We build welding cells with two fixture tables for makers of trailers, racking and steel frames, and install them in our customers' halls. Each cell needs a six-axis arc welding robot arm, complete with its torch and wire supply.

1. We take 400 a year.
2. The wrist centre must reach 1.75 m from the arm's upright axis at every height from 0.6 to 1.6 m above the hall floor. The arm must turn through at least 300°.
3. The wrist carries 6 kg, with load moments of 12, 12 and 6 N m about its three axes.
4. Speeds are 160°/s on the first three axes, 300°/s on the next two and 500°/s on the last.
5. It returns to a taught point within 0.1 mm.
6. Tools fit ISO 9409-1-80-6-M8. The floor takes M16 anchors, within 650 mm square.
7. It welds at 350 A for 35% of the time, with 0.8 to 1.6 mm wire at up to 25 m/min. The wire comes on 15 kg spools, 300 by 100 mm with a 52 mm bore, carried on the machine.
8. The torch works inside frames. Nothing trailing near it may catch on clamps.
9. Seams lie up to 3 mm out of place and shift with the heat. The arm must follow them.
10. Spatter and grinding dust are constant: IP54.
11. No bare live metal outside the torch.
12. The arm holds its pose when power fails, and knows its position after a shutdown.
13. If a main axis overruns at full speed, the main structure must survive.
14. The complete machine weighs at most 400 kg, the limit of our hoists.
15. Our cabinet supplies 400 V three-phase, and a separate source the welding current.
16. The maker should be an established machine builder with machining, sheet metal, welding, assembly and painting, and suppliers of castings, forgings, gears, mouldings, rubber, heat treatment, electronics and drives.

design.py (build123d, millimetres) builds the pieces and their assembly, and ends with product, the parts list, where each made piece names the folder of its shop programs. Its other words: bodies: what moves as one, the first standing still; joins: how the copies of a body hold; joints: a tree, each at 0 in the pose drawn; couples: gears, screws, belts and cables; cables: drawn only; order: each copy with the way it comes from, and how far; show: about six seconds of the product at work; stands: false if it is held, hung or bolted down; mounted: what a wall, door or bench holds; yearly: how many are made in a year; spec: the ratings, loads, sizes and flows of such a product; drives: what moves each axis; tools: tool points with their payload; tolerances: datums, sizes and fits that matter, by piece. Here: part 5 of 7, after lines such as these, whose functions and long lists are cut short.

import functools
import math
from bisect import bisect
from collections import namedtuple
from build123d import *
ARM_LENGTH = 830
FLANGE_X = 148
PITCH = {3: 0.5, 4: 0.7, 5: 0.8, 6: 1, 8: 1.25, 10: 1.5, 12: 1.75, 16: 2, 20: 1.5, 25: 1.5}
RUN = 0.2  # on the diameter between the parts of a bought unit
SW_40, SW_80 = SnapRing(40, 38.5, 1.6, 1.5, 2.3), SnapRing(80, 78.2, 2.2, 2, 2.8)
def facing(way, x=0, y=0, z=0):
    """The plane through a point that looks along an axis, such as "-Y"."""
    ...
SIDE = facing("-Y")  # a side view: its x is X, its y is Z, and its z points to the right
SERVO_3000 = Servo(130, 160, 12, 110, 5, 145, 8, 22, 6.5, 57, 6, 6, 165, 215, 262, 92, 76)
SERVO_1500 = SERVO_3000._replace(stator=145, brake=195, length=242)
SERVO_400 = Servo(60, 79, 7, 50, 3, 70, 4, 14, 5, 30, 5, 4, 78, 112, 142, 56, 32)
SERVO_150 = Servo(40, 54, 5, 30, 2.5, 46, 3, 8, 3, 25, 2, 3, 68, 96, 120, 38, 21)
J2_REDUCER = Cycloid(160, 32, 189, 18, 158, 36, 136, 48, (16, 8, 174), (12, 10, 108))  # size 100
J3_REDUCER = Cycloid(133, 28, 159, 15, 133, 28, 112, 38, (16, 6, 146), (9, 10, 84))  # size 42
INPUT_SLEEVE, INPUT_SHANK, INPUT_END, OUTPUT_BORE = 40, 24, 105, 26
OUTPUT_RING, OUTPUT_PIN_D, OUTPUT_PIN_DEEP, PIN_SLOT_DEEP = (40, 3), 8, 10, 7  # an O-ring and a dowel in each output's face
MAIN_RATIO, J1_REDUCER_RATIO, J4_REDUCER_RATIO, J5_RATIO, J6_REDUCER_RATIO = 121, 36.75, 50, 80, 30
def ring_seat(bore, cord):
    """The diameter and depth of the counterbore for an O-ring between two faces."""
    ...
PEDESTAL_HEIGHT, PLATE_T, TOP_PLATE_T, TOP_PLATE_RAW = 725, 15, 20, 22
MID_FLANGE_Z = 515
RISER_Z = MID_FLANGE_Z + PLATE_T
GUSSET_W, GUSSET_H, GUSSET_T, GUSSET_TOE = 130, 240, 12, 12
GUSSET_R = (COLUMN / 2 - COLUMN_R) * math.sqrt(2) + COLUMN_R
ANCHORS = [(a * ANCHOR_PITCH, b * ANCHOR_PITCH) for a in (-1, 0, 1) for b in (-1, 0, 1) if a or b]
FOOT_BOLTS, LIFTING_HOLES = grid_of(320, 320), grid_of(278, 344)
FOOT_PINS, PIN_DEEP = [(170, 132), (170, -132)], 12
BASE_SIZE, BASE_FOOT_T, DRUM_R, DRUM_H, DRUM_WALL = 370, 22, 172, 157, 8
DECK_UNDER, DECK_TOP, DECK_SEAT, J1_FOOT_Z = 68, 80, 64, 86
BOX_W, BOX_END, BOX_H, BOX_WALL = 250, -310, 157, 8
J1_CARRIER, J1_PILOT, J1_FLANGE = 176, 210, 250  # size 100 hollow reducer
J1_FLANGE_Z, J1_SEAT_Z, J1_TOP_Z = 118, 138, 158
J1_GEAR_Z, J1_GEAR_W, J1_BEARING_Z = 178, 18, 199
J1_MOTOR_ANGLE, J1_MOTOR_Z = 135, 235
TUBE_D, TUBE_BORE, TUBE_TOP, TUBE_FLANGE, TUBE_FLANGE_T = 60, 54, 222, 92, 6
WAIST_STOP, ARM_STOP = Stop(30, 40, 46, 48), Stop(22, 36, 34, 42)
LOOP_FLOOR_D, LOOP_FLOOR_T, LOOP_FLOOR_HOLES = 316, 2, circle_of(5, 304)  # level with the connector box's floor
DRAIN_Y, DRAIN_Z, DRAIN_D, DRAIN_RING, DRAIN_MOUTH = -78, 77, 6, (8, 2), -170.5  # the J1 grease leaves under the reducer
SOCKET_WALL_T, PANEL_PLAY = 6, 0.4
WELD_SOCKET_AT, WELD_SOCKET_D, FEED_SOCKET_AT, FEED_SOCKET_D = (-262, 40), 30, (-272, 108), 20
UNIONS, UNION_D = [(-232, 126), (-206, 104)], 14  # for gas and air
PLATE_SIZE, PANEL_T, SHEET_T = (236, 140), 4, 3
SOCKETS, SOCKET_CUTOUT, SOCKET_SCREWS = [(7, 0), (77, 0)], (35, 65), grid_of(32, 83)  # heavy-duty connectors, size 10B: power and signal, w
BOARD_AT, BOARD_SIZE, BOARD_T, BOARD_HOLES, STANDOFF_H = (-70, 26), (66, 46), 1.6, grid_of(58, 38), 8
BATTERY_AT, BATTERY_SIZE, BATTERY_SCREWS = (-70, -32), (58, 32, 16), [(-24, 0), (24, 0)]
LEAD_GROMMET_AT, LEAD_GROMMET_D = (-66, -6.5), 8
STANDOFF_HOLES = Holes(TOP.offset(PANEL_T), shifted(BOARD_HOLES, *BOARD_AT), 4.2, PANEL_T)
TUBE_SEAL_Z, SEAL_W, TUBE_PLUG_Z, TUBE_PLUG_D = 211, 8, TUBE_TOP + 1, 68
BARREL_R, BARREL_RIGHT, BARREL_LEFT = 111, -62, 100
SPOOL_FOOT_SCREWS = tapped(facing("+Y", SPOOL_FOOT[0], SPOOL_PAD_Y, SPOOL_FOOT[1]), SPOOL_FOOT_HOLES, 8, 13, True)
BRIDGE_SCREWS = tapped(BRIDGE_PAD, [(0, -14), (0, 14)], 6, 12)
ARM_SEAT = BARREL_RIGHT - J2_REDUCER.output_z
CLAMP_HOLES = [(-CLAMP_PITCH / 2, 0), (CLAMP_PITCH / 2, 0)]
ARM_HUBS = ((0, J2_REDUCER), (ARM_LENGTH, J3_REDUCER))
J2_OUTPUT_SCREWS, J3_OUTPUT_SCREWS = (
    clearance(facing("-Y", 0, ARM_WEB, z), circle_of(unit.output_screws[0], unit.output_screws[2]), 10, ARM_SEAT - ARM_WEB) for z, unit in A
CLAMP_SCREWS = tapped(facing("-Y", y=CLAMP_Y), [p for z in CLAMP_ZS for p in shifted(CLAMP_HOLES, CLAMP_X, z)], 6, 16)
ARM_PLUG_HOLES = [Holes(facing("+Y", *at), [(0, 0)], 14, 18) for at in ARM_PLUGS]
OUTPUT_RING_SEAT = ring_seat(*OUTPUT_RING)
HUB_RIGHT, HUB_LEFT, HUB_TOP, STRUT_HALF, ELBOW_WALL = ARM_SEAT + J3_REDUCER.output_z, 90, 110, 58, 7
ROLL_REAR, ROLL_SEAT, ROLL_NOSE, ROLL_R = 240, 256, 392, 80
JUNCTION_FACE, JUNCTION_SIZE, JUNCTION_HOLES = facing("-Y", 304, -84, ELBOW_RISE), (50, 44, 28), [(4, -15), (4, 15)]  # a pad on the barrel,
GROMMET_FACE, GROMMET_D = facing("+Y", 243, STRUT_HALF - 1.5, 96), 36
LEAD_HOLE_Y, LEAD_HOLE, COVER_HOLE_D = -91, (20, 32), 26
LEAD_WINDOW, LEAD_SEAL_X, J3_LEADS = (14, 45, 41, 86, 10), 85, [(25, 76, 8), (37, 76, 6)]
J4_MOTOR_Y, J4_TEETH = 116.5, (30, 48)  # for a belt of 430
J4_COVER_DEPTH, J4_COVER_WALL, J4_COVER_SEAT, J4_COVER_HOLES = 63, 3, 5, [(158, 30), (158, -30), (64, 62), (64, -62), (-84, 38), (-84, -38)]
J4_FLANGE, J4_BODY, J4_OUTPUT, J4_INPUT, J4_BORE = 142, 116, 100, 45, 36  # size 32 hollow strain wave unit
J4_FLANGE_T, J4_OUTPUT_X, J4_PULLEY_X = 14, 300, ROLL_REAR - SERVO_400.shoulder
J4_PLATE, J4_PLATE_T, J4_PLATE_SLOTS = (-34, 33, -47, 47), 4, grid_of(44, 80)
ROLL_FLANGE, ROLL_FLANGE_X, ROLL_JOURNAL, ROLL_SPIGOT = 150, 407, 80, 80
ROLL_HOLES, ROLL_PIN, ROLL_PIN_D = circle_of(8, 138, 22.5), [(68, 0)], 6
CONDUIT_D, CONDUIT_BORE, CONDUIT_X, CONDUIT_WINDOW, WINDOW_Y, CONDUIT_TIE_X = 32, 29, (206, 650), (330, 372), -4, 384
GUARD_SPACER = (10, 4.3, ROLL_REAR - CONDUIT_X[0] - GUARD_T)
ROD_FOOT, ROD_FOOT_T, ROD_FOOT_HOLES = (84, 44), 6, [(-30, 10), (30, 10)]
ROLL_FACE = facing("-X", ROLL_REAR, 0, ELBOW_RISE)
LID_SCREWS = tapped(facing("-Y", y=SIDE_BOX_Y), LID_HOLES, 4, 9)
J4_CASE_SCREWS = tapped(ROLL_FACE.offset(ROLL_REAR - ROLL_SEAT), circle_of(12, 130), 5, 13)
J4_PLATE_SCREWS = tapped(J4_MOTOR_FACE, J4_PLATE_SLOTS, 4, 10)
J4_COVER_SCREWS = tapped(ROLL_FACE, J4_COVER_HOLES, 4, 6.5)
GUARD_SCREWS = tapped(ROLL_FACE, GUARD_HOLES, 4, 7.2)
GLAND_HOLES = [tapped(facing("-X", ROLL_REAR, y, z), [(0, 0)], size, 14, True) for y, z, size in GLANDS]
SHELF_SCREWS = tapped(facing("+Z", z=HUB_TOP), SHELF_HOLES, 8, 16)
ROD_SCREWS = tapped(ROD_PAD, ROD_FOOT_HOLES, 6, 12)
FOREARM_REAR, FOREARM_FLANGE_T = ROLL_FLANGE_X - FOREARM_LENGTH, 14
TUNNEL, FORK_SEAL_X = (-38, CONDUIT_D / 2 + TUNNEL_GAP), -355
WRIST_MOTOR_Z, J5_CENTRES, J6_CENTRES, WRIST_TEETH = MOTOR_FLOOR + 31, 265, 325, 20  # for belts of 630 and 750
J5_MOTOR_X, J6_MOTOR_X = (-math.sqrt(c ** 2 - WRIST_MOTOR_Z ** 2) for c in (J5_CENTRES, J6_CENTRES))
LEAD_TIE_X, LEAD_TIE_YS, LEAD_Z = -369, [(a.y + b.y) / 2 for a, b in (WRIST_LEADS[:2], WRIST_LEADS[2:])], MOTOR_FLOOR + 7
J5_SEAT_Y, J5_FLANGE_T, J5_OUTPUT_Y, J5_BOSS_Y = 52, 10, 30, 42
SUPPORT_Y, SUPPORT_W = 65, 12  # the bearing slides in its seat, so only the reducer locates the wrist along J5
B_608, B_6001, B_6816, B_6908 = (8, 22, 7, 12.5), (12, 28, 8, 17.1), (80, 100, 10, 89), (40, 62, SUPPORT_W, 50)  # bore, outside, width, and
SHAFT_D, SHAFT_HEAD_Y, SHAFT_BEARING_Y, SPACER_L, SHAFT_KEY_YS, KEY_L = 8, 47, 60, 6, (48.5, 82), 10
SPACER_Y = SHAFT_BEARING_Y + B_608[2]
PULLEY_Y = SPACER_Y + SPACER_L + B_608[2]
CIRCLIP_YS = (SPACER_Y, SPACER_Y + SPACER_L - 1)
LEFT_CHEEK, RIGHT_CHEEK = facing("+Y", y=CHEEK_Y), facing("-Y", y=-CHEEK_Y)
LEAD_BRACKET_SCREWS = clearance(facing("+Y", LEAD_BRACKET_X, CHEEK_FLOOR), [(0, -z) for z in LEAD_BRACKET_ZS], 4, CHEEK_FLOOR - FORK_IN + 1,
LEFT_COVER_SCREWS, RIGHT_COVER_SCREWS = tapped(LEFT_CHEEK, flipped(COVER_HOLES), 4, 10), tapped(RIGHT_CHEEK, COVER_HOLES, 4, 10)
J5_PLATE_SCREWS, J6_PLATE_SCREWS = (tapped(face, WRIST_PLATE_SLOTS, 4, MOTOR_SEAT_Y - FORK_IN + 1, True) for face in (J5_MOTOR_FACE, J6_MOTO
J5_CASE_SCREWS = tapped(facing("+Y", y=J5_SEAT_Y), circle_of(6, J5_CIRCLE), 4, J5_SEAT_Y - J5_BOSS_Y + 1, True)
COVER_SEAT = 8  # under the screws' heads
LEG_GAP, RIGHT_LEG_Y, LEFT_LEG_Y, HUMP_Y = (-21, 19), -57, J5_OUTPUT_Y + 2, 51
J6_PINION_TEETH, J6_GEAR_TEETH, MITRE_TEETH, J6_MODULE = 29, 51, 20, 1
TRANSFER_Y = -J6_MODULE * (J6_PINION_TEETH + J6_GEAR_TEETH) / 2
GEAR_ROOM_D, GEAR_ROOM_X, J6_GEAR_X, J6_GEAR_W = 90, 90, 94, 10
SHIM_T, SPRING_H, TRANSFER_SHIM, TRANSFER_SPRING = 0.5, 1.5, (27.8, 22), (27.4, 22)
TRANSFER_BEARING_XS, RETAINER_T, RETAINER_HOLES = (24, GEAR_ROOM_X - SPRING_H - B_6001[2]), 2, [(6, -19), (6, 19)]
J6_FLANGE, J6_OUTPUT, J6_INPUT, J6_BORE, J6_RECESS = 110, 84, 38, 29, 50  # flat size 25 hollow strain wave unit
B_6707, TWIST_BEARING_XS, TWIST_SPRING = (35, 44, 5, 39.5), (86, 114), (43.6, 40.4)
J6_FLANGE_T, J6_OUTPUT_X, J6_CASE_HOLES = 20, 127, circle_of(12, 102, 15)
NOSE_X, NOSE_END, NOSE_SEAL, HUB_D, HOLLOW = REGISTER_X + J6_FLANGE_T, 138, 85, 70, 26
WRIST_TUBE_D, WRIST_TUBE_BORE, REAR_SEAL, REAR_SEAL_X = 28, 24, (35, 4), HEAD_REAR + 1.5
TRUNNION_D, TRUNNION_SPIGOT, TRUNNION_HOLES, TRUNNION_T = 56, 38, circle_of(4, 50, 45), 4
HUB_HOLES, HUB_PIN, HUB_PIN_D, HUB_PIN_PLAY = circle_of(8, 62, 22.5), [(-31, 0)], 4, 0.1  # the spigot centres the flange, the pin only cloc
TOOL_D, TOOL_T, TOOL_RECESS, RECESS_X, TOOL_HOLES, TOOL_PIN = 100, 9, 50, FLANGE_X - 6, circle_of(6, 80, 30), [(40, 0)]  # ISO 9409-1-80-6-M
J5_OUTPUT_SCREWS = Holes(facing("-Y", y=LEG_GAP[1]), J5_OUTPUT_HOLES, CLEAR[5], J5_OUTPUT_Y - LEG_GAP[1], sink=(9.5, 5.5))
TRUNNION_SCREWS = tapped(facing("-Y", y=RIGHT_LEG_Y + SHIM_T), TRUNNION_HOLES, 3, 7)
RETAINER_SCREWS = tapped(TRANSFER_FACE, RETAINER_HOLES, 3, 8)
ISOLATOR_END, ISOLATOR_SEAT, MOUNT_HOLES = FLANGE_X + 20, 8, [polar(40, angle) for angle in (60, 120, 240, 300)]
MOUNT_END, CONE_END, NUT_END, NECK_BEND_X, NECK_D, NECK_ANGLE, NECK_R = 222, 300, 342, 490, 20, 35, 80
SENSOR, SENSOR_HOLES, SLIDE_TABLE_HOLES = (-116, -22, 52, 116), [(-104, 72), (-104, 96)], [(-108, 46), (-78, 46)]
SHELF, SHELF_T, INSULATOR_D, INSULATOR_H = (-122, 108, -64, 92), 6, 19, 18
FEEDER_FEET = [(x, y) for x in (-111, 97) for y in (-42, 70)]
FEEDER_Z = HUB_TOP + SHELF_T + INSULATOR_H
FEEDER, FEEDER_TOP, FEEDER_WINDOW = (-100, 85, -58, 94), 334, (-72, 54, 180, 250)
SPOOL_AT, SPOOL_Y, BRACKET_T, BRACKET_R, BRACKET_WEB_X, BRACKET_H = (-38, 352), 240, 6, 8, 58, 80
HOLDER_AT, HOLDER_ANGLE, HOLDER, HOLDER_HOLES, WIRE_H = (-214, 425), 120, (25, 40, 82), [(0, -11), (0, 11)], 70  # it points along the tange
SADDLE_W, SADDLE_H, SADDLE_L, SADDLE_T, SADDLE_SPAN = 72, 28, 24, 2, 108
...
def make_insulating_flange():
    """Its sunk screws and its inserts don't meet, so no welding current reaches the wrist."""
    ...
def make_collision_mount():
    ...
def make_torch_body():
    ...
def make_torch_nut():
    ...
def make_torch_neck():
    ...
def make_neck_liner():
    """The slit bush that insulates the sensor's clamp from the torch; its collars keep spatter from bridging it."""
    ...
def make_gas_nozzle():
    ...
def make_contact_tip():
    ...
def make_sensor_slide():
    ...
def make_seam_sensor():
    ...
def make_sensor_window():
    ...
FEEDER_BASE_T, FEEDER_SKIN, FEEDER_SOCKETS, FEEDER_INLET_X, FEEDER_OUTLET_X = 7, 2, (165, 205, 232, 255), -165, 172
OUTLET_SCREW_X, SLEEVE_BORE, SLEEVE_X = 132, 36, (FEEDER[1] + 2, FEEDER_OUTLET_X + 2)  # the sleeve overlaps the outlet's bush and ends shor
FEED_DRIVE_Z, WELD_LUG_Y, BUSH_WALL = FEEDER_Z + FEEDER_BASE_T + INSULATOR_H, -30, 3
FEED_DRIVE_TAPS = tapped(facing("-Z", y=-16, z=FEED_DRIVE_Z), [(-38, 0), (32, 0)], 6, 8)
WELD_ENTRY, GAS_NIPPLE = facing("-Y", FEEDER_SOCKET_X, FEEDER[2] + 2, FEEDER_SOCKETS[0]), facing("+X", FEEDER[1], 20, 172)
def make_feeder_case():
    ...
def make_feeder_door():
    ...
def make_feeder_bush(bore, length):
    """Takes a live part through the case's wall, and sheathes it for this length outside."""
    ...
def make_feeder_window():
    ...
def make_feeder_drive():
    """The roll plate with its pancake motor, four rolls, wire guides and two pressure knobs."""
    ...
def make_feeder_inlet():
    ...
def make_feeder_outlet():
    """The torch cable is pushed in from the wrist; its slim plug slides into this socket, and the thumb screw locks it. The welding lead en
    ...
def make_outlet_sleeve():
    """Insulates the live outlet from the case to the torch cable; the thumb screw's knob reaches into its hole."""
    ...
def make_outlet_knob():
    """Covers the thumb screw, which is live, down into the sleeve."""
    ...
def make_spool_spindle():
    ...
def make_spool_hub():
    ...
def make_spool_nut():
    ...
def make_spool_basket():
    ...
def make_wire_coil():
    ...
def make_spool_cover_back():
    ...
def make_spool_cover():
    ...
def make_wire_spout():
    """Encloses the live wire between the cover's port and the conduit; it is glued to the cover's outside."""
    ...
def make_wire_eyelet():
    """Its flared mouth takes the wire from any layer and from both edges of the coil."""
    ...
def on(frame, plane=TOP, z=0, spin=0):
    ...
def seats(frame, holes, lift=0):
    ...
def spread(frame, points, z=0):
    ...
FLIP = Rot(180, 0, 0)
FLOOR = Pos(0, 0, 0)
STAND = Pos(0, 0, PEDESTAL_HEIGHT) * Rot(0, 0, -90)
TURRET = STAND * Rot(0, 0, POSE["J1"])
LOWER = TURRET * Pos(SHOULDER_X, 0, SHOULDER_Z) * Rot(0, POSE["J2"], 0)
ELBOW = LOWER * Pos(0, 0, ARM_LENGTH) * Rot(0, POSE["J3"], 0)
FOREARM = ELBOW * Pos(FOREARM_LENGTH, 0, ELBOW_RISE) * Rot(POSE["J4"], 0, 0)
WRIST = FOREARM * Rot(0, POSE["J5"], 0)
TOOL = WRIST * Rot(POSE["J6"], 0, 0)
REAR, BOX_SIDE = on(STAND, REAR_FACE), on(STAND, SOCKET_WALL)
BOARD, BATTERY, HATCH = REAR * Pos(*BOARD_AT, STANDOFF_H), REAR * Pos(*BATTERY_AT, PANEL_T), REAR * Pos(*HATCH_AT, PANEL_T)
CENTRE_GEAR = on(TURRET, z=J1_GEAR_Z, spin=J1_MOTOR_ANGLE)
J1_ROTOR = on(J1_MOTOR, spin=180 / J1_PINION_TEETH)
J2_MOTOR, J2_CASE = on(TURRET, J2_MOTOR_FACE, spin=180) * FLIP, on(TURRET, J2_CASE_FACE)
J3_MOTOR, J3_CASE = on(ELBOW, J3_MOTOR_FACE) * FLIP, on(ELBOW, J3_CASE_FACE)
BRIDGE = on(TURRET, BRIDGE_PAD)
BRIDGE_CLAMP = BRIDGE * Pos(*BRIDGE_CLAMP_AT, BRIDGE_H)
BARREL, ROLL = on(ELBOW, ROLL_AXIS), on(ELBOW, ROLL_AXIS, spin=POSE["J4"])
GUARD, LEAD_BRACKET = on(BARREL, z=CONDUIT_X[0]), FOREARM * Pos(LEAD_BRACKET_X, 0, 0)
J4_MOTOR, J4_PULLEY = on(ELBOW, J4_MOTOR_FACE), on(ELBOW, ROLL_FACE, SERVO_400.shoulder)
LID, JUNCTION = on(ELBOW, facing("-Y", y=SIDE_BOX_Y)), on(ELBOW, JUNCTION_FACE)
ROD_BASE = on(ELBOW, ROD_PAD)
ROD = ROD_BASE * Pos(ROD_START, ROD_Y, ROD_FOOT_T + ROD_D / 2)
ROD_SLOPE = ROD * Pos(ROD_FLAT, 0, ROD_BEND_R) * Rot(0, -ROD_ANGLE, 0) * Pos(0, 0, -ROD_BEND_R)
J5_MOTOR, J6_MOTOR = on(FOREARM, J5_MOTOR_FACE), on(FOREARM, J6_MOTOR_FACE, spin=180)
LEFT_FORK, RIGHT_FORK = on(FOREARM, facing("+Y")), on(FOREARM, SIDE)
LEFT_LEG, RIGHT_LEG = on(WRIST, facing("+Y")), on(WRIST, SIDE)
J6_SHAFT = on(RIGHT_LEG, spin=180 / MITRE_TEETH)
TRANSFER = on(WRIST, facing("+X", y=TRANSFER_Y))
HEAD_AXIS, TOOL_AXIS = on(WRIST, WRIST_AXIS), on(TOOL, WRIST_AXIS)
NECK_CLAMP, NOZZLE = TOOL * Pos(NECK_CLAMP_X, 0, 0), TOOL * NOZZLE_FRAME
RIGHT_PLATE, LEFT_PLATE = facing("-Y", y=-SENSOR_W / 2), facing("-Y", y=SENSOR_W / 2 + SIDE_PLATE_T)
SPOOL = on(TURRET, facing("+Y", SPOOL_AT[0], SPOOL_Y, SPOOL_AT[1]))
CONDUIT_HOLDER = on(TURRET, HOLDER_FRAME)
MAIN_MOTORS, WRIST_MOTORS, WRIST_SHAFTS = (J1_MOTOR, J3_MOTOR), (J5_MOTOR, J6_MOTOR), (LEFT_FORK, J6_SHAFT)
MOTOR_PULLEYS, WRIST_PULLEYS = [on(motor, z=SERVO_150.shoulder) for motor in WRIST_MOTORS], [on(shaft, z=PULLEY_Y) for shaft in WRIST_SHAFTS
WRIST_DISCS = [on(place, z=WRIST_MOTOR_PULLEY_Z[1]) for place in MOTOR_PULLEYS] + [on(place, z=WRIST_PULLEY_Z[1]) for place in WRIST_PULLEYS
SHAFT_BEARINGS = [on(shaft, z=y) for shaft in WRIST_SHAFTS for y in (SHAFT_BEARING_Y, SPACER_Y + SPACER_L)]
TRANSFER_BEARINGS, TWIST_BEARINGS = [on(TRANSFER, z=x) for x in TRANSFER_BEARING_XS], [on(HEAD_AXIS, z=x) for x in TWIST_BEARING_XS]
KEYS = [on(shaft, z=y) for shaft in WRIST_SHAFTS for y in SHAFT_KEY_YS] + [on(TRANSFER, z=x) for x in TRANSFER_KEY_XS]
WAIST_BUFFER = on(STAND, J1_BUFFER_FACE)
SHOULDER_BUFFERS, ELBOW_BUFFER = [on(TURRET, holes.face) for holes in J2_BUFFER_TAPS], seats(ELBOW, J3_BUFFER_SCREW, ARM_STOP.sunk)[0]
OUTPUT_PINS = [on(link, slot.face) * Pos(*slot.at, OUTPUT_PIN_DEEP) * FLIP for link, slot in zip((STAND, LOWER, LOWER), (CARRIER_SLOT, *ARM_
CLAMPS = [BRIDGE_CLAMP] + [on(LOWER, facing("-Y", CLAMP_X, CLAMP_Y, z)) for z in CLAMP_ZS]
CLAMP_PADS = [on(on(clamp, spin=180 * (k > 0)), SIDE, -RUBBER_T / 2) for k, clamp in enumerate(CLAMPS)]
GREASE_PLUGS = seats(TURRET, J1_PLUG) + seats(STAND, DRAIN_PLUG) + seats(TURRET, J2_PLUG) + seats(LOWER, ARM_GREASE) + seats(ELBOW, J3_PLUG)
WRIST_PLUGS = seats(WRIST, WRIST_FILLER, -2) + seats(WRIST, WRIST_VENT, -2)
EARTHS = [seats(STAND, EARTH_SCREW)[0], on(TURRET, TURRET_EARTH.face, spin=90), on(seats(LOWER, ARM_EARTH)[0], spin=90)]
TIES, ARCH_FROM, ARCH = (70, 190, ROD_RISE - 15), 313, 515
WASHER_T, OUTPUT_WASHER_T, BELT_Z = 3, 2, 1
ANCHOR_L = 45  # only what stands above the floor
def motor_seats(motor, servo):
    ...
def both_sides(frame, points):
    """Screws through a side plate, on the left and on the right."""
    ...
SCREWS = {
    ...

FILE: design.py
    "J4 case screw": (5, 25, seats(ELBOW, J4_CASE_SCREWS, J4_FLANGE_T)),
    "Roll shaft screw": (6, 25, seats(ROLL, J4_OUTPUT_TAPS, ROLL_WEB_HOLES.depth)),
    "Guard screw, thread lock": (4, 40, seats(ELBOW, GUARD_SCREWS, ROLL_REAR - CONDUIT_X[0])),
    "Conduit screw, thread lock": (4, 16, [on(GUARD, holes.face) for holes in GUARD_TAPS]),
    "Roll pulley screw, thread lock": (3, 20, seats(J4_PULLEY, ROLL_PULLEY_CUTS[0])),
    "Roll plate screw": (4, 12, seats(ELBOW, J4_PLATE_SCREWS, J4_PLATE_T)),
    "J4 motor screw": (4, 12, motor_seats(J4_MOTOR, SERVO_400)),
    "Roll disc screw, thread lock": (4, 10, [on(J4_MOTOR, z=SERVO_400.shoulder + J4_PULLEY_Z[1] + ROLL_DISC_T)]),
    "Roll cover screw": (4, 10, seats(ELBOW, J4_COVER_SCREWS, J4_COVER_SEAT)),
    "Lid screw": (4, 10, seats(ELBOW, LID_SCREWS, SHEET_T)),
    "Junction screw": (4, 35, seats(JUNCTION, JUNCTION_SEATS)),
    "Forearm screw": (6, 25, spread(ROLL, ROLL_HOLES, ROLL_FLANGE_X + FOREARM_FLANGE_T)),
    "Lead bracket screw, thread lock": (4, 12, seats(FOREARM, LEAD_BRACKET_SCREWS, -LEAD_BRACKET_SCREWS.sink[1])),
    "Belt cover screw": (4, 16, seats(FOREARM, LEFT_COVER_SCREWS, COVER_SEAT) + seats(FOREARM, RIGHT_COVER_SCREWS, COVER_SEAT)),
    "Wrist plate screw, thread lock": (4, 10, seats(FOREARM, J5_PLATE_SCREWS, SHEET_T) + seats(FOREARM, J6_PLATE_SCREWS, SHEET_T)),
    "J5 motor screw": (3, 8, motor_seats(J5_MOTOR, SERVO_150)),
    "J6 motor screw": (3, 8, motor_seats(J6_MOTOR, SERVO_150)),
    "Wrist disc screw, thread lock": (3, 8, [on(place, z=WRIST_DISC_T) for place in WRIST_DISCS]),
    "J5 case screw": (4, 25, seats(FOREARM, J5_CASE_SCREWS, J5_FLANGE_T + CAP_T)),
    "J5 output screw": (5, 12, seats(WRIST, J5_OUTPUT_SCREWS, -J5_OUTPUT_SCREWS.sink[1])),
    "Retainer screw, thread lock": (3, 8, seats(WRIST, RETAINER_SCREWS, RETAINER_T)),
    "Trunnion screw": (3, 10, seats(WRIST, TRUNNION_SCREWS, SHIM_T + TRUNNION_T)),
    "Nose screw": (4, 35, seats(HEAD_AXIS, NOSE_CUTS[0], -NOSE_CUTS[0].sink[1])),
    "Hub screw, thread lock": (4, 25, seats(TOOL_AXIS, HUB_SCREWS, -HUB_SCREWS.sink[1])),
    "Insulating flange screw": (8, 16, seats(TOOL_AXIS, TOOL_SCREWS, ISOLATOR_SEAT)),
    "Mount screw": (6, 20, seats(TOOL_AXIS, MOUNT_TAPS, MOUNT_T)),
    "Neck clamp screw": (5, 30, seats(NECK_CLAMP, CLAMP_CAP_CUTS[0])),
    "Sensor arm screw": (4, 10, sum(both_sides(TOOL, SENSOR_ARM_HOLES), [])),
    "Sensor plate screw": (4, 10, both_sides(NOZZLE, SENSOR_HOLES + SLIDE_TABLE_HOLES)[0]),
    "Shelf screw, thread lock": (8, 20, seats(ELBOW, SHELF_SCREWS, SHELF_T)),
    "Feed drive screw": (6, 14, seats(ELBOW, FEED_DRIVE_TAPS, FEED_DRIVE_Z - FEEDER_Z)),
    "Feeder screw": (6, 14, spread(ELBOW, FEEDER_FEET, FEEDER_Z + FEEDER_BASE_T)),
    "Rod foot screw": (6, 16, seats(ELBOW, ROD_SCREWS, ROD_FOOT_T)),
    "Spool bracket screw, thread lock": (8, 20, seats(TURRET, SPOOL_FOOT_SCREWS, BRACKET_T)),
    "Spindle screw, thread lock": (8, 16, seats(TURRET, SPINDLE_SCREWS)),
    "Holder screw": (6, 16, seats(TURRET, HOLDER_SCREWS)),
    "Bridge screw, thread lock": (6, 16, seats(TURRET, BRIDGE_SCREWS, BRIDGE_T)),
    "Bridge clamp screw, thread lock": (6, 8, spread(BRIDGE_CLAMP, CLAMP_HOLES, SADDLE_T)),
    "Arm clamp screw, thread lock": (6, 12, seats(LOWER, CLAMP_SCREWS, SADDLE_T)),
}


def screws(name):
    size, length, heads = SCREWS[name]
    return [head * make_screw(size, length) for head in heads]


def several(frames, piece):
    return [frame * piece for frame in frames]


if __name__ == "__main__":
    assembly = Compound(children=[
        FLOOR * make_foot_plate(),  # Foot plate-1
        Pos(0, 0, PLATE_T) * make_column(),  # Column-1
        *several([on(Rot(0, 0, 45 + 90 * k) * Pos(GUSSET_R, 0, PLATE_T), SIDE, -GUSSET_T / 2) for k in range(4)], make_gusset()),  # Gusset
        Pos(0, 0, MID_FLANGE_Z) * make_mid_flange(),  # Mid flange-1
        Pos(0, 0, RISER_Z) * make_riser(),  # Riser-1
        on(STAND, z=-TOP_PLATE_T) * make_top_plate(),  # Top plate-1
        *several(spread(FLOOR, ANCHORS, ANCHOR_L), make_stud(ANCHOR_L)),  # Anchor
        *several(spread(FLOOR, ANCHORS, PLATE_T), make_ring(30, 17, WASHER_T)),  # Anchor washer
        *several(spread(FLOOR, ANCHORS, PLATE_T + WASHER_T), make_nut()),  # Anchor nut
        *several(spread(STAND, FOOT_PINS, -PIN_DEEP), make_pin(12, 0, 2 * PIN_DEEP)),  # Base pin
        *several(spread(STAND, FOOT_BOLTS, BASE_FOOT_T), make_ring(30, 17, WASHER_T)),  # Base washer
        *several(spread(STAND, FOOT_BOLTS, BASE_FOOT_T + WASHER_T), make_hex_bolt(65)),  # Base bolt
        *several(spread(STAND * FLIP, FOOT_BOLTS, TOP_PLATE_T), make_nut()),  # Base nut

        STAND * make_base(),  # Base-1
        on(STAND, z=DECK_SEAT) * make_cable_tube(),  # Cable tube-1
        *screws("Tube screw"),  # Tube screw
        *several(EARTHS, make_earth_lug()),  # Earth lug
        *screws("Earth screw"),  # Earth screw
        STAND * make_harness_tie(),  # Harness tie-1
        *screws("Harness tie screw"),  # Harness tie screw
        on(STAND, z=BOX_WALL - LOOP_FLOOR_T) * make_loop_floor(),  # Loop floor-1
        *screws("Loop floor screw, thread lock"),  # Loop floor screw, thread lock
        REAR * make_connector_plate(),  # Connector plate-1
        *screws("Connector plate screw, thread lock"),  # Connector plate screw, thread lock
        *several(spread(REAR, SOCKETS, PANEL_T), make_heavy_connector()),  # Connector
        *screws("Connector screw"),  # Connector screw
        BOX_SIDE * Pos(*WELD_SOCKET_AT) * make_panel_socket(WELD_SOCKET_D, WELD),  # Weld socket-1
        BOX_SIDE * Pos(*WELD_SOCKET_AT, -SOCKET_WALL_T) * FLIP * make_socket_nut(WELD_SOCKET_D),  # Weld socket nut-1
        BOX_SIDE * Pos(*FEED_SOCKET_AT) * make_panel_socket(FEED_SOCKET_D, FEED),  # Feeder socket-1
        BOX_SIDE * Pos(*FEED_SOCKET_AT, -SOCKET_WALL_T) * FLIP * make_socket_nut(FEED_SOCKET_D),  # Feeder socket nut-1
        *several(spread(BOX_SIDE, UNIONS), make_union()),  # Union
        *several([place * FLIP for place in spread(BOX_SIDE, UNIONS, -SOCKET_WALL_T)], make_socket_nut(UNION_D)),  # Union nut
        *several(spread(BOARD, BOARD_HOLES, -STANDOFF_H), make_ring(STANDOFF_HOLES.d, 3, STANDOFF_H)),  # Standoff
        BOARD * make_battery_board(),  # Battery board-1
        *screws("Board screw"),  # Board screw
        BATTERY * cased(BATTERY_SIZE, BATTERY_HOLES),  # Battery pack-1
        *screws("Battery screw"),  # Battery screw
        REAR * Pos(*LEAD_GROMMET_AT, PANEL_T) * make_sleeve_grommet(LEAD_GROMMET_D, PANEL_T, 3, 1.5),  # Lead grommet-1
        HATCH * make_battery_cover(),  # Battery cover-1
        *screws("Battery cover screw"),  # Battery cover screw
        WAIST_BUFFER * make_waist_stop(),  # Waist stop-1
        WAIST_BUFFER * make_buffer(WAIST_STOP),  # Waist buffer-1
        *screws("Waist stop screw"),  # Waist stop screw
        *several(SHOULDER_BUFFERS, make_shoulder_buffer()),  # Shoulder buffer
        ELBOW_BUFFER * make_stop_bush(),  # Stop bush-1
        ELBOW_BUFFER * make_buffer(ARM_STOP),  # Buffer-1
        *screws("Buffer screw"),  # Buffer screw

        STAND * make_j1_reducer_carrier(),  # J1 reducer carrier-1
        on(STAND, z=J1_FOOT_Z) * make_shaft_seal(TUBE_D, 72, SEAL_W),  # Carrier seal-1
        *screws("Carrier screw"),  # Carrier screw
        *several(OUTPUT_PINS, make_pin(OUTPUT_PIN_D, 0, 16)),  # Output pin
        STAND * Pos(0, DRAIN_Y, J1_FOOT_Z - ring_seat(*DRAIN_RING)[1] / 2) * make_face_ring(*DRAIN_RING),  # Drain O-ring-1
        TURRET * make_j1_reducer_case(),  # J1 reducer case-1
        on(TURRET, z=J1_SEAT_Z + O_RING_Z) * make_o_ring(J1_PILOT),  # J1 O-ring-1
        *screws("J1 case screw"),  # J1 case screw
        on(TURRET, spin=J1_MOTOR_ANGLE) * make_j1_reducer_input(),  # J1 reducer input-1
        CENTRE_GEAR * make_centre_gear(),  # Centre gear-1
        *screws("Centre gear screw, thread lock"),  # Centre gear screw, thread lock
        on(TURRET, z=J1_BEARING_Z) * make_floating_ring(*B_6816, True),  # Gear bearing inner ring-1
        on(TURRET, z=J1_BEARING_Z) * make_floating_ring(*B_6816, False),  # Gear bearing outer ring-1
        on(TURRET, z=TUBE_SEAL_Z + SEAL_W) * FLIP * make_shaft_seal(TUBE_D, 75, SEAL_W),  # Tube seal-1
        TURRET * make_turret(),  # Turret-1
        on(TURRET, z=TUBE_PLUG_Z) * make_tube_plug(),  # Tube plug-1
        *several(MAIN_MOTORS, make_servo_stator(SERVO_1500)),  # Main motor stator
        *several((J1_ROTOR, J3_MOTOR), make_servo_rotor(SERVO_1500)),  # Main motor rotor
        *several(MAIN_MOTORS, make_servo_brake(SERVO_1500)),  # Main motor brake
        *several(MAIN_MOTORS, make_servo_encoder(SERVO_1500)),  # Main motor encoder
        *screws("J1 motor screw"),  # J1 motor screw
        on(J1_ROTOR, z=SERVO_1500.shoulder) * make_waist_pinion(),  # Waist pinion-1
        on(J1_ROTOR, z=SERVO_1500.shoulder + J1_PINION_L) * make_pinion_disc(),  # Pinion disc-1
        *screws("Pinion screw, thread lock"),  # Pinion screw, thread lock
        *several(GREASE_PLUGS, make_grease_plug(10)),  # Grease plug

        J2_CASE * make_cycloid_case(J2_REDUCER),  # J2 reducer case-1
        on(J2_CASE, z=-O_RING_Z) * make_o_ring(J2_REDUCER.pilot),  # J2 O-ring-1
        *screws("J2 case screw"),  # J2 case screw
        on(LOWER, facing("-Y", y=BARREL_RIGHT)) * make_cycloid_output(J2_REDUCER),  # J2 reducer output-1
        *several(seats(LOWER, J2_OUTPUT_SCREWS) + seats(LOWER, J3_OUTPUT_SCREWS), make_ring(20, 10.5, OUTPUT_WASHER_T)),  # Output washer
        *screws("J2 output screw"),  # J2 output screw
        J2_MOTOR * make_servo_stator(SERVO_3000),  # Shoulder motor stator-1
        J2_MOTOR * make_servo_rotor(SERVO_3000),  # Shoulder motor rotor-1
        J2_MOTOR * make_servo_brake(SERVO_3000),  # Shoulder motor brake-1
        J2_MOTOR * make_servo_encoder(SERVO_3000),  # Shoulder motor encoder-1
        *screws("J2 motor screw"),  # J2 motor screw
        J2_MOTOR * make_input_gear(),  # J2 input gear-1
        *screws("Input gear screw, thread lock"),  # Input gear screw, thread lock
        *several([on(motor, z=SEAL_W) for motor in (J2_MOTOR, J3_MOTOR)], make_shaft_seal(INPUT_SLEEVE, 55, SEAL_W)),  # Motor seal
        LOWER * make_lower_arm(),  # Lower arm-1
        *several([on(LOWER, facing("+Y", 0, ARM_SEAT, z), -OUTPUT_RING_SEAT[1] / 2) for z, _ in ARM_HUBS], make_face_ring(*OUTPUT_RING)),  # Output O-ring
        *several([on(LOWER, holes.face) for holes in ARM_PLUG_HOLES], make_blanking_plug()),  # Blanking plug
        BRIDGE * make_harness_bridge(),  # Harness bridge-1
        *screws("Bridge screw, thread lock"),  # Bridge screw, thread lock
        *several(CLAMP_PADS, make_harness_pad()),  # Harness pad
        *several(CLAMPS, make_harness_clamp()),  # Harness clamp
        *screws("Bridge clamp screw, thread lock"),  # Bridge clamp screw, thread lock
        *screws("Arm clamp screw, thread lock"),  # Arm clamp screw, thread lock

        on(LOWER, facing("-Y", y=HUB_RIGHT, z=ARM_LENGTH)) * make_cycloid_output(J3_REDUCER),  # J3 reducer output-1
        *screws("J3 output screw"),  # J3 output screw
        J3_CASE * make_cycloid_case(J3_REDUCER),  # J3 reducer case-1
        on(J3_CASE, z=-O_RING_Z) * make_o_ring(J3_REDUCER.pilot),  # J3 O-ring-1
        *screws("J3 case screw"),  # J3 case screw
        J3_MOTOR * make_input_gear(),  # J3 input gear-1
        *screws("J3 motor screw"),  # J3 motor screw
        ELBOW * make_elbow_housing(),  # Elbow housing-1
        LID * make_junction_lid(),  # Junction lid-1
        *screws("Lid screw"),  # Lid screw
        JUNCTION * cased(JUNCTION_SIZE, JUNCTION_SEATS),  # Junction block-1
        *screws("Junction screw"),  # Junction screw
        on(ELBOW, GLAND_HOLES[0].face) * make_gland(GLAND_HOLES[0].d, 9, POWER.d, 28),  # Cable gland-1
        on(ELBOW, GLAND_HOLES[1].face) * make_gland(GLAND_HOLES[1].d, 9, SIGNAL.d, 26),  # Signal gland-1
        on(ELBOW, GROMMET_FACE, -GROMMET_NECK) * make_grommet(),  # Grommet-1
        on(ELBOW, WRIST_AXIS, LEAD_SEAL_X) * make_lead_seal(),  # Lead seal-1

        BARREL * make_j4_reducer_case(),  # J4 reducer case-1
        *screws("J4 case screw"),  # J4 case screw
        ROLL * make_j4_reducer_output(),  # J4 reducer output-1
        BARREL * make_j4_wave_generator(),  # J4 wave generator-1
        ROLL * make_roll_shaft(),  # Roll shaft-1
        *screws("Roll shaft screw"),  # Roll shaft screw
        on(ROLL, z=ROLL_BEARING_X) * make_floating_ring(*B_6816, True),  # Roll bearing inner ring-1
        on(BARREL, z=ROLL_BEARING_X) * make_floating_ring(*B_6816, False),  # Roll bearing outer ring-1
        on(ROLL, z=ROLL_BEARING_X - SW_80.t) * make_snap_ring(SW_80),  # Roll snap ring-1
        J4_MOTOR * make_roll_motor_plate(),  # Roll motor plate-1
        *screws("Roll plate screw"),  # Roll plate screw
        J4_MOTOR * make_servo_stator(SERVO_400),  # Roll motor stator-1
        J4_MOTOR * make_servo_rotor(SERVO_400),  # Roll motor rotor-1
        J4_MOTOR * make_servo_brake(SERVO_400),  # Roll motor brake-1
        J4_MOTOR * make_servo_encoder(SERVO_400),  # Roll motor encoder-1
        *screws("J4 motor screw"),  # J4 motor screw
        on(J4_MOTOR, z=SERVO_400.shoulder) * make_roll_motor_pulley(),  # Roll motor pulley-1
        on(J4_MOTOR, z=SERVO_400.shoulder + J4_PULLEY_Z[1]) * make_roll_pulley_disc(),  # Roll pulley disc-1

        *screws("Roll disc screw, thread lock"),  # Roll disc screw, thread lock
        J4_PULLEY * make_roll_pulley(),  # Roll pulley-1
        *screws("Roll pulley screw, thread lock"),  # Roll pulley screw, thread lock
        on(J4_PULLEY, z=J4_PULLEY_Z[0] + BELT_Z) * make_belt(J4_TEETH[::-1], (J4_MOTOR_Y, 0)),  # J4 belt-1
        on(ELBOW, ROLL_FACE) * make_roll_belt_cover(),  # Roll belt cover-1
        on(ELBOW, ROLL_FACE, J4_COVER_DEPTH) * make_sleeve_grommet(COVER_HOLE_D, J4_COVER_WALL, TORCH_CABLE_D, 4),  # Cover grommet-1
        BARREL * make_torch_conduit(),  # Torch conduit-1
        on(BARREL, z=CONDUIT_X[1]) * make_conduit_bush(),  # Conduit bush-1
        on(BARREL, z=CONDUIT_TIE_X) * make_lead_tie(CONDUIT_BUNDLE),  # Conduit tie-1
        GUARD * make_pulley_guard(),  # Pulley guard-1
        *several(seats(ELBOW, GUARD_SCREWS), make_ring(*GUARD_SPACER)),  # Guard spacer
        *screws("Guard screw, thread lock"),  # Guard screw, thread lock
        *screws("Conduit screw, thread lock"),  # Conduit screw, thread lock
        *screws("Roll cover screw"),  # Roll cover screw

        FOREARM * make_forearm(),  # Forearm-1
        *screws("Forearm screw"),  # Forearm screw
        ROLL * Pos(*ROLL_PIN[0], ROLL_FLANGE_X - 8) * make_pin(ROLL_PIN_D, 0, 16),  # Roll pin-1
        on(FOREARM, WRIST_AXIS, FORK_SEAL_X) * make_fork_seal(),  # Fork seal-1
        LEAD_BRACKET * make_lead_bracket(),  # Lead bracket-1
        *screws("Lead bracket screw, thread lock"),  # Lead bracket screw, thread lock
        *several([on(FOREARM, facing("+X", LEAD_TIE_X, y)) for y in LEAD_TIE_YS], make_lead_tie(BRACKET_BUNDLE)),  # Bracket tie
        on(FOREARM, LEFT_CHEEK) * make_left_belt_cover(),  # Left belt cover-1
        on(FOREARM, RIGHT_CHEEK) * make_right_belt_cover(),  # Right belt cover-1
        *screws("Belt cover screw"),  # Belt cover screw
        *several(WRIST_MOTORS, make_wrist_motor_plate()),  # Wrist motor plate
        *screws("Wrist plate screw, thread lock"),  # Wrist plate screw, thread lock
        *several(WRIST_MOTORS, make_servo_stator(SERVO_150)),  # Wrist motor stator
        *several(WRIST_MOTORS, make_servo_rotor(SERVO_150)),  # Wrist motor rotor
        *several(WRIST_MOTORS, make_servo_brake(SERVO_150)),  # Wrist motor brake
        *several(WRIST_MOTORS, make_servo_encoder(SERVO_150)),  # Wrist motor encoder
        *screws("J5 motor screw"),  # J5 motor screw
        *screws("J6 motor screw"),  # J6 motor screw
        *several(MOTOR_PULLEYS, make_wrist_motor_pulley()),  # Wrist motor pulley
        *several(WRIST_PULLEYS, make_wrist_pulley()),  # Wrist pulley
        *several(WRIST_DISCS, make_wrist_pulley_disc()),  # Wrist pulley disc
        *screws("Wrist disc screw, thread lock"),  # Wrist disc screw, thread lock
        on(LEFT_FORK, z=PULLEY_Y + WRIST_PULLEY_Z[0] + BELT_Z) * make_belt([WRIST_TEETH] * 2, (J5_MOTOR_X, -WRIST_MOTOR_Z)),  # J5 belt-1
        on(RIGHT_FORK, z=PULLEY_Y + WRIST_PULLEY_Z[0] + BELT_Z) * make_belt([WRIST_TEETH] * 2, (J6_MOTOR_X, WRIST_MOTOR_Z)),  # J6 belt-1
        *several(WRIST_SHAFTS, make_pulley_shaft()),  # Pulley shaft
        *several(KEYS, make_key()),  # Key
        *several(SHAFT_BEARINGS, make_inner_ring(*B_608)),  # Shaft bearing inner ring
        *several(SHAFT_BEARINGS, make_outer_ring(*B_608)),  # Shaft bearing outer ring
        *several([on(shaft, z=y) for shaft in WRIST_SHAFTS for y in CIRCLIP_YS], make_circlip()),  # Circlip
        *several([on(shaft, z=SPACER_Y) for shaft in WRIST_SHAFTS], make_ring(11, SHAFT_D + RUN, SPACER_L)),  # Bearing spacer

        LEFT_FORK * make_j5_reducer_case(),  # J5 reducer case-1
        LEFT_LEG * make_j5_reducer_output(),  # J5 reducer output-1
        LEFT_FORK * make_j5_wave_generator(),  # J5 wave generator-1
        LEFT_FORK * make_input_cap(),  # Input cap-1
        *screws("J5 case screw"),  # J5 case screw
        *screws("J5 output screw"),  # J5 output screw
        WRIST * make_wrist_body(),  # Wrist body-1
        RIGHT_LEG * make_trunnion(),  # Trunnion-1
        on(RIGHT_LEG, z=TRUNNION_Y - SHIM_T) * make_trunnion_shim(),  # Trunnion shim-1
        *screws("Trunnion screw"),  # Trunnion screw
        on(RIGHT_LEG, z=SUPPORT_Y) * make_floating_ring(*B_6908, True),  # Support bearing inner ring-1
        on(RIGHT_FORK, z=SUPPORT_Y) * make_floating_ring(*B_6908, False),  # Support bearing outer ring-1
        on(RIGHT_LEG, z=SUPPORT_END) * make_snap_ring(SW_40),  # Support snap ring-1
        on(RIGHT_LEG, z=-LEG_GAP[0]) * make_end_cap(),  # End cap-1

        *several((on(J6_SHAFT, z=-TRANSFER_Y), TRANSFER), make_mitre_gear()),  # Mitre gear
        TRANSFER * make_transfer_shaft(),  # Transfer shaft-1
        *several(TRANSFER_BEARINGS, make_floating_ring(*B_6001, True)),  # Transfer bearing inner ring
        *several(TRANSFER_BEARINGS, make_floating_ring(*B_6001, False)),  # Transfer bearing outer ring
        on(TRANSFER_BEARINGS[0], z=-SHIM_T) * make_ring(*TRANSFER_SHIM, SHIM_T),  # Transfer shim-1
        on(TRANSFER, z=GEAR_ROOM_X - SPRING_H) * make_wave_spring(*TRANSFER_SPRING),  # Transfer wave washer-1
        on(TRANSFER, z=GEAR_ROOM_X) * make_bearing_retainer(),  # Bearing retainer-1
        *screws("Retainer screw, thread lock"),  # Retainer screw, thread lock
        on(TRANSFER, z=J6_PINION_X) * make_twist_pinion(),  # Twist pinion-1
        on(HEAD_AXIS, z=J6_GEAR_X) * make_twist_gear(),  # Twist gear-1
        HEAD_AXIS * make_j6_reducer_case(),  # J6 reducer case-1
        HEAD_AXIS * make_j6_reducer_input(),  # J6 reducer input-1
        TOOL_AXIS * make_j6_reducer_output(),  # J6 reducer output-1
        *several(TWIST_BEARINGS, make_floating_ring(*B_6707, True)),  # Twist bearing inner ring
        *several(TWIST_BEARINGS, make_floating_ring(*B_6707, False)),  # Twist bearing outer ring
        on(TOOL_AXIS, z=TWIST_SPRING_X) * make_wave_spring(*TWIST_SPRING),  # Twist wave washer-1
        on(HEAD_AXIS, z=REAR_SEAL_X) * make_shaft_seal(WRIST_TUBE_D, *REAR_SEAL),  # Rear wrist seal-1
        HEAD_AXIS * make_wrist_nose(),  # Wrist nose-1
        on(HEAD_AXIS, z=NOSE_END) * FLIP * make_shaft_seal(HUB_D, NOSE_SEAL, SEAL_W),  # Flange seal-1
        *screws("Nose screw"),  # Nose screw
        *several(WRIST_PLUGS, make_grease_plug(6)),  # Wrist plug
        TOOL_AXIS * make_tool_flange(),  # Tool flange-1
        TOOL_AXIS * make_wrist_tube(),  # Wrist tube-1
        TOOL_AXIS * Pos(*HUB_PIN[0], J6_OUTPUT_X - HUB_PIN_DEEP) * make_pin(HUB_PIN_D, 0, 16),  # Hub pin-1
        *screws("Hub screw, thread lock"),  # Hub screw, thread lock

        TOOL_AXIS * Pos(*TOOL_PIN[0], FLANGE_X - 8) * make_pin(8, 0, 16),  # Tool pin-1
        TOOL_AXIS * make_insulating_flange(),  # Insulating flange-1
        *screws("Insulating flange screw"),  # Insulating flange screw
        TOOL_AXIS * make_collision_mount(),  # Collision mount-1
        *screws("Mount screw"),  # Mount screw
        TOOL_AXIS * make_torch_body(),  # Torch body-1
        TOOL_AXIS * make_torch_nut(),  # Torch nut-1
        TOOL * Pos(CONE_END, 0, 0) * make_torch_neck(),  # Torch neck-1
        on(NOZZLE, WRIST_AXIS) * make_contact_tip(),  # Contact tip-1
        on(NOZZLE, WRIST_AXIS) * make_gas_nozzle(),  # Gas nozzle-1
        NECK_CLAMP * make_neck_liner(),  # Neck liner-1
        NECK_CLAMP * make_neck_clamp(),  # Neck clamp-1
        NECK_CLAMP * make_neck_clamp_cap(),  # Neck clamp cap-1
        *screws("Neck clamp screw"),  # Neck clamp screw
        *several((on(TOOL, LEFT_PLATE), on(TOOL, RIGHT_PLATE)), make_sensor_arm()),  # Sensor arm
        *screws("Sensor arm screw"),  # Sensor arm screw
        NOZZLE * make_sensor_slide(),  # Sensor slide-1
        on(NOZZLE, LEFT_PLATE) * make_sensor_plate(),  # Sensor plate-1
        *screws("Sensor plate screw"),  # Sensor plate screw
        NOZZLE * make_seam_sensor(),  # Seam sensor-1
        NOZZLE * make_sensor_window(),  # Sensor hood-1

        on(ELBOW, z=HUB_TOP) * make_feeder_shelf(),  # Feeder shelf-1
        *screws("Shelf screw, thread lock"),  # Shelf screw, thread lock
        *several(spread(ELBOW, FEEDER_FEET, HUB_TOP + SHELF_T), make_insulator()),  # Insulator
        *screws("Feeder screw"),  # Feeder screw
        ELBOW * make_feeder_case(),  # Feeder case-1
        ELBOW * make_feeder_door(),  # Feeder door-1
        ELBOW * make_feeder_window(),  # Feeder window-1
        ELBOW * make_feeder_drive(),  # Feeder drive-1
        *several(seats(ELBOW, FEED_DRIVE_TAPS), make_insulator()),  # Drive insulator
        *screws("Feed drive screw"),  # Feed drive screw
        BARREL * make_feeder_inlet(),  # Feeder inlet-1
        BARREL * make_feeder_outlet(),  # Feeder outlet-1
        on(BARREL, z=FEEDER[0] + 2) * FLIP * make_feeder_bush(12, FEEDER[0] + 8 - FEEDER_INLET_X),  # Inlet insulator-1
        on(BARREL, z=FEEDER[1] - 2) * make_feeder_bush(28, 8),  # Outlet insulator-1
        BARREL * make_outlet_sleeve(),  # Outlet sleeve-1
        on(BARREL, facing("+Y", z=OUTLET_SCREW_X)) * make_outlet_knob(),  # Outlet knob-1
        on(ELBOW, WELD_ENTRY) * make_feeder_bush(WELD.d, 16),  # Weld lead bush-1
        ROD_BASE * make_rod_foot(),  # Rod foot-1
        *screws("Rod foot screw"),  # Rod foot screw
        ROD * make_cable_rod(),  # Cable rod-1
        *several([on(ROD_SLOPE, WRIST_AXIS, along) for along in TIES], make_cable_tie()),  # Cable tie

        TURRET * make_spool_bracket(),  # Spool bracket-1
        *screws("Spool bracket screw, thread lock"),  # Spool bracket screw, thread lock
        SPOOL * make_spool_spindle(),  # Spool spindle-1
        *screws("Spindle screw, thread lock"),  # Spindle screw, thread lock
        SPOOL * make_spool_cover_back(),  # Spool guard-1
        SPOOL * make_spool_hub(),  # Spool hub-1
        SPOOL * make_spool_basket(),  # Spool basket-1
        SPOOL * make_wire_coil(),  # Wire coil-1
        SPOOL * make_spool_nut(),  # Spool nut-1
        SPOOL * make_spool_cover(),  # Spool cover-1
        SPOOL * make_wire_spout(),  # Wire spout-1
        CONDUIT_HOLDER * make_conduit_holder(),  # Conduit holder-1
        *screws("Holder screw"),  # Holder screw
        on(CONDUIT_HOLDER, HOLDER_MOUTH) * make_gland(12, HOLDER[0], 4, 30),  # Conduit coupling-1
        on(CONDUIT_HOLDER, HOLDER_MOUTH, -HOLDER[0]) * FLIP * make_wire_eyelet(),  # Wire eyelet-1
    ])

# ================================================================ the parts list
IRON, ALLOY, BAR, PLATE, SHEET, STEEL, GEAR_STEEL = "ductile iron", "aluminium A356", "aluminium 6061-T6", "mild steel S235", "steel DC01", "steel C45", "case-hardening steel 16MnCr5"
STRONG, EPDM, ACETAL = "structural steel S355", "rubber EPDM", "acetal (POM)"
WHITE, BLACK, RED, ZINC, BLACKENED = "#f2f2ee paint", "#1c1d20 paint", "#c8202c paint", "zinc steel", "blackened steel"
# The four A356 links are solution-treated and aged to T6 before they are machined.
MADE = {
    (PLATE, BLACK): ("Foot plate", "Column", "Gusset", "Mid flange", "Riser", "Top plate", "Feeder shelf"),
    (STRONG, BLACK): ("Spool bracket",),
    (PLATE, WHITE): ("Rod foot",),
    (STRONG, WHITE): ("Cable rod",),
    (IRON, BLACK): ("Base",),
    (IRON, WHITE): ("Turret",),
    (ALLOY, WHITE): ("Lower arm", "Elbow housing", "Forearm", "Left belt cover", "Right belt cover", "Wrist body"),
    (SHEET, BLACK): ("Connector plate", "Harness bridge"),
    (SHEET, WHITE): ("Junction lid",),
    (SHEET, ZINC): ("Harness clamp", "Roll motor plate", "Wrist motor plate", "Bearing retainer", "Pinion disc", "Loop floor", "Lead bracket", "Trunnion shim"),
    (GEAR_STEEL, "steel"): ("Centre gear", "Waist pinion", "Twist gear", "Twist pinion"),
    (STEEL, BLACKENED): ("Cable tube", "Pulley shaft", "Trunnion", "Tool flange", "Wrist tube", "Transfer shaft"),
    (STRONG, BLACKENED): ("Stop bush", "Waist stop"),
    (STEEL, WHITE): ("Roll shaft",),
    (BAR, "aluminium"): ("Roll motor pulley", "Roll pulley", "Wrist pulley", "Wrist motor pulley", "Roll pulley disc", "Wrist pulley disc", "Pulley guard", "Input cap",
                         "Neck clamp", "Neck clamp cap", "Sensor arm", "Sensor plate", "Conduit holder"),
    (BAR, WHITE): ("Wrist nose",),
    (EPDM, "black rubber"): ("Harness pad", "Lead seal", "Tube plug", "Fork seal"),
    (ACETAL, "black plastic"): ("Torch conduit",),
    ("ABS", "black plastic"): ("Roll belt cover",),
    ("FR4", "green plastic"): ("Battery board",),
}
STANDARD = {
    "Anchor": f"ROD M16x{ANCHOR_L}", "Anchor washer": "ISO7089 M16", "Anchor nut": "ISO4032 M16", "Base pin": f"ISO2338 12x{2 * PIN_DEEP}", "Base washer": "ISO7089 M16",
    "Base bolt": "ISO4017 M16x65", "Base nut": "ISO4032 M16", "Standoff": f"STANDOFF M3x{STANDOFF_H}", "Output washer": "ISO7089 M10", "Tool pin": "ISO2338 8x16",
    "Output pin": f"ISO2338 {OUTPUT_PIN_D}x16", "Roll pin": f"ISO2338 {ROLL_PIN_D}x16", "Hub pin": f"ISO2338 {HUB_PIN_D}x16",
    "Output O-ring": "ORING {}x{}".format(*OUTPUT_RING), "Drain O-ring": "ORING {}x{}".format(*DRAIN_RING),
    "Grease plug": "ISO4026 M10x10", "Wrist plug": "ISO4026 M6x6",
    "Shaft bearing inner ring": "BEARING 608", "Shaft bearing outer ring": "BEARING 608",  # sealed, 2RS
    **{name: f"ISO4762 M{size}x{length}" for name, (size, length, _) in SCREWS.items()}}
COUNTS = {
    "Gusset": 4, "Anchor": 8, "Anchor washer": 8, "Anchor nut": 8, "Base pin": 2, "Base washer": 4, "Base bolt": 4, "Base nut": 4, "Connector": 2, "Standoff": 4,
    "Blanking plug": 2, "Wrist plug": 2, "Output O-ring": 2, "Transfer bearing outer ring": 2, "Transfer bearing inner ring": 2,
    "Wrist motor plate": 2, "Sensor arm": 2, "Insulator": 4, "Drive insulator": 2, "Cable tie": len(TIES), "Union": 2, "Union nut": 2,
    "Shoulder buffer": 2, "Guard spacer": 2, "Bracket tie": 2, "Twist bearing inner ring": 2,
    **{name: len(heads) for name, (_, _, heads) in SCREWS.items()}}


def copies(*names):
    """All copies of each piece named; a name with a number is that one copy."""
    return [copy for name in names for copy in ([name] if name.rpartition("-")[2].isdigit() else [f"{name}-{k + 1}" for k in range(COUNTS.get(name, 1))])]


def point(frame, *at):
    return [round(v, 4) for v in (frame * Pos(*at)).position]


def heading(frame, way="+Z"):
    return [round(v, 6) for v in (frame * Pos(facing(way).z_dir)).position - frame.position]


def taps(*patterns):
    return [{"male": False, "d": holes.d, "pitch": PITCH[holes.d], "from": point(place, 0, 0, 0), "to": point(place, 0, 0, -holes.depth)} for holes in patterns for place in places(holes)]


def thread(male, d, pitch, z0, z1):
    return [{"male": male, "d": d, "pitch": pitch, "from": [0, 0, z0], "to": [0, 0, z1]}]


def unit(name, parts):
    """The parts of something bought: material, finish, grams and threads."""
    return {part: {"bought": name, "material": material, "finish": finish, "grams": grams, **({"threads": threads[0]} if threads else {})}
            for part, (material, finish, grams, *threads) in parts.items()}


def single(part, name, *data):
    return unit(name, {part: data})


def servo_unit(part, servo, rating, grams, finish=BLACK):
    return unit(f"AC servo motor {rating} and multi-turn absolute encoder", {
        f"{part} stator": ("aluminium", finish, grams[0]), f"{part} rotor": ("steel", "steel", grams[1], taps(shaft_tap(servo))),
        f"{part} brake": ("steel", BLACK, grams[2]), f"{part} encoder": ("aluminium", BLACK, grams[3])})


def bearing_unit(part, name, inner, outer):
    return unit(name, {f"{part} inner ring": ("bearing steel 100Cr6", "steel", inner), f"{part} outer ring": ("bearing steel 100Cr6", "steel", outer)})


def cycloid_unit(axis, size, sizes, grams):
    return unit(f"cycloidal reducer {size}, {MAIN_RATIO}:1, with main bearings and input gear", {
        f"{axis} reducer case": ("steel", BLACKENED, grams[0]), f"{axis} reducer output": ("steel", "steel", grams[1], taps(cycloid_taps(sizes))), f"{axis} input gear": ("steel", "steel", 540)})


NBR, RUBBER, NYLON = ("rubber NBR", "black rubber"), ("rubber CR", "black rubber"), ("PA6", "black plastic")
STAND_OFF = ("PA6-GF30", "black plastic", 14, thread(True, 6, PITCH[6], 0, -SHELF_T) + taps(INSULATOR_TAP))
BOUGHT = {
    **servo_unit("Main motor", SERVO_1500, "400 V 1.5 kW, 4.8 N m at 3000 rpm, with 24 V brake 9 N m", (4500, 2000, 1500, 400)),
    **servo_unit("Shoulder motor", SERVO_3000, "400 V 3 kW, 9.6 N m at 3000 rpm, with 24 V brake 16 N m", (6800, 3000, 1700, 400)),
    **servo_unit("Roll motor", SERVO_400, "200 V 400 W, 1.27 N m at 3000 rpm, with 24 V brake 1.5 N m", (800, 320, 450, 130), "aluminium"),
    **servo_unit("Wrist motor", SERVO_150, "200 V 150 W, 0.48 N m at 3000 rpm, with 24 V brake 0.5 N m", (400, 130, 200, 70)),
    **unit(f"hollow cycloidal reducer 100C, 980 N m, {J1_REDUCER_RATIO}:1, with main bearings", {
        "J1 reducer case": ("steel", BLACKENED, 6300), "J1 reducer carrier": ("steel", "steel", 11300, taps(J1_CARRIER_TAPS)), "J1 reducer input": ("steel", "steel", 1300, taps(J1_INPUT_TAPS))}),
    **cycloid_unit("J2", "100N, 1000 N m", J2_REDUCER, (3700, 8200)),
    **cycloid_unit("J3", "42N, 412 N m", J3_REDUCER, (2100, 4000)),
    **unit(f"hollow strain wave reducer size 32, 76 N m, {J4_REDUCER_RATIO}:1, bore {J4_BORE}, with crossed roller bearing and input bearings, sealed and greased for life", {
        "J4 reducer case": ("steel", "steel", 1720), "J4 reducer output": ("steel", "steel", 1050, taps(J4_OUTPUT_TAPS)), "J4 wave generator": ("steel", "steel", 650, taps(J4_INPUT_TAPS))}),
    **unit(f"strain wave reducer size 17, 29 N m, {J5_RATIO}:1, with crossed roller bearing, greased for life", {
        "J5 reducer case": ("steel", "steel", 380), "J5 reducer output": ("steel", "steel", 220, taps(J5_OUTPUT_TAPS)), "J5 wave generator": ("steel", "steel", 80)}),
    **unit(f"flat hollow strain wave reducer size 25, 27 N m, peak 50 N m, {J6_REDUCER_RATIO}:1, bore {J6_BORE}, with crossed roller bearing", {
        "J6 reducer case": ("steel", "steel", 600), "J6 reducer input": ("steel", "steel", 170), "J6 reducer output": ("steel", "steel", 560, taps(J6_OUTPUT_TAPS))}),
    **single("Mitre gear", f"stock mitre gear, module {J6_MODULE}, {MITRE_TEETH} teeth, hardened, bore 8 with keyway", "hardened steel", "steel", 16),
    **single("J4 belt", "toothed belt HTD 430-5M-9", *RUBBER, 16),
    **single("J5 belt", "toothed belt HTD 630-5M-9", *RUBBER, 23),
    **single("J6 belt", "toothed belt HTD 750-5M-9", *RUBBER, 27),
    **bearing_unit("Gear bearing", "ball bearing 6816 C3, 80 x 100 x 10", 65, 85),
    **bearing_unit("Roll bearing", "ball bearing 6816-2RS C3, 80 x 100 x 10", 65, 85),
    **bearing_unit("Support bearing", "ball bearing 6908-2RS C3, 40 x 62 x 12", 45, 70),
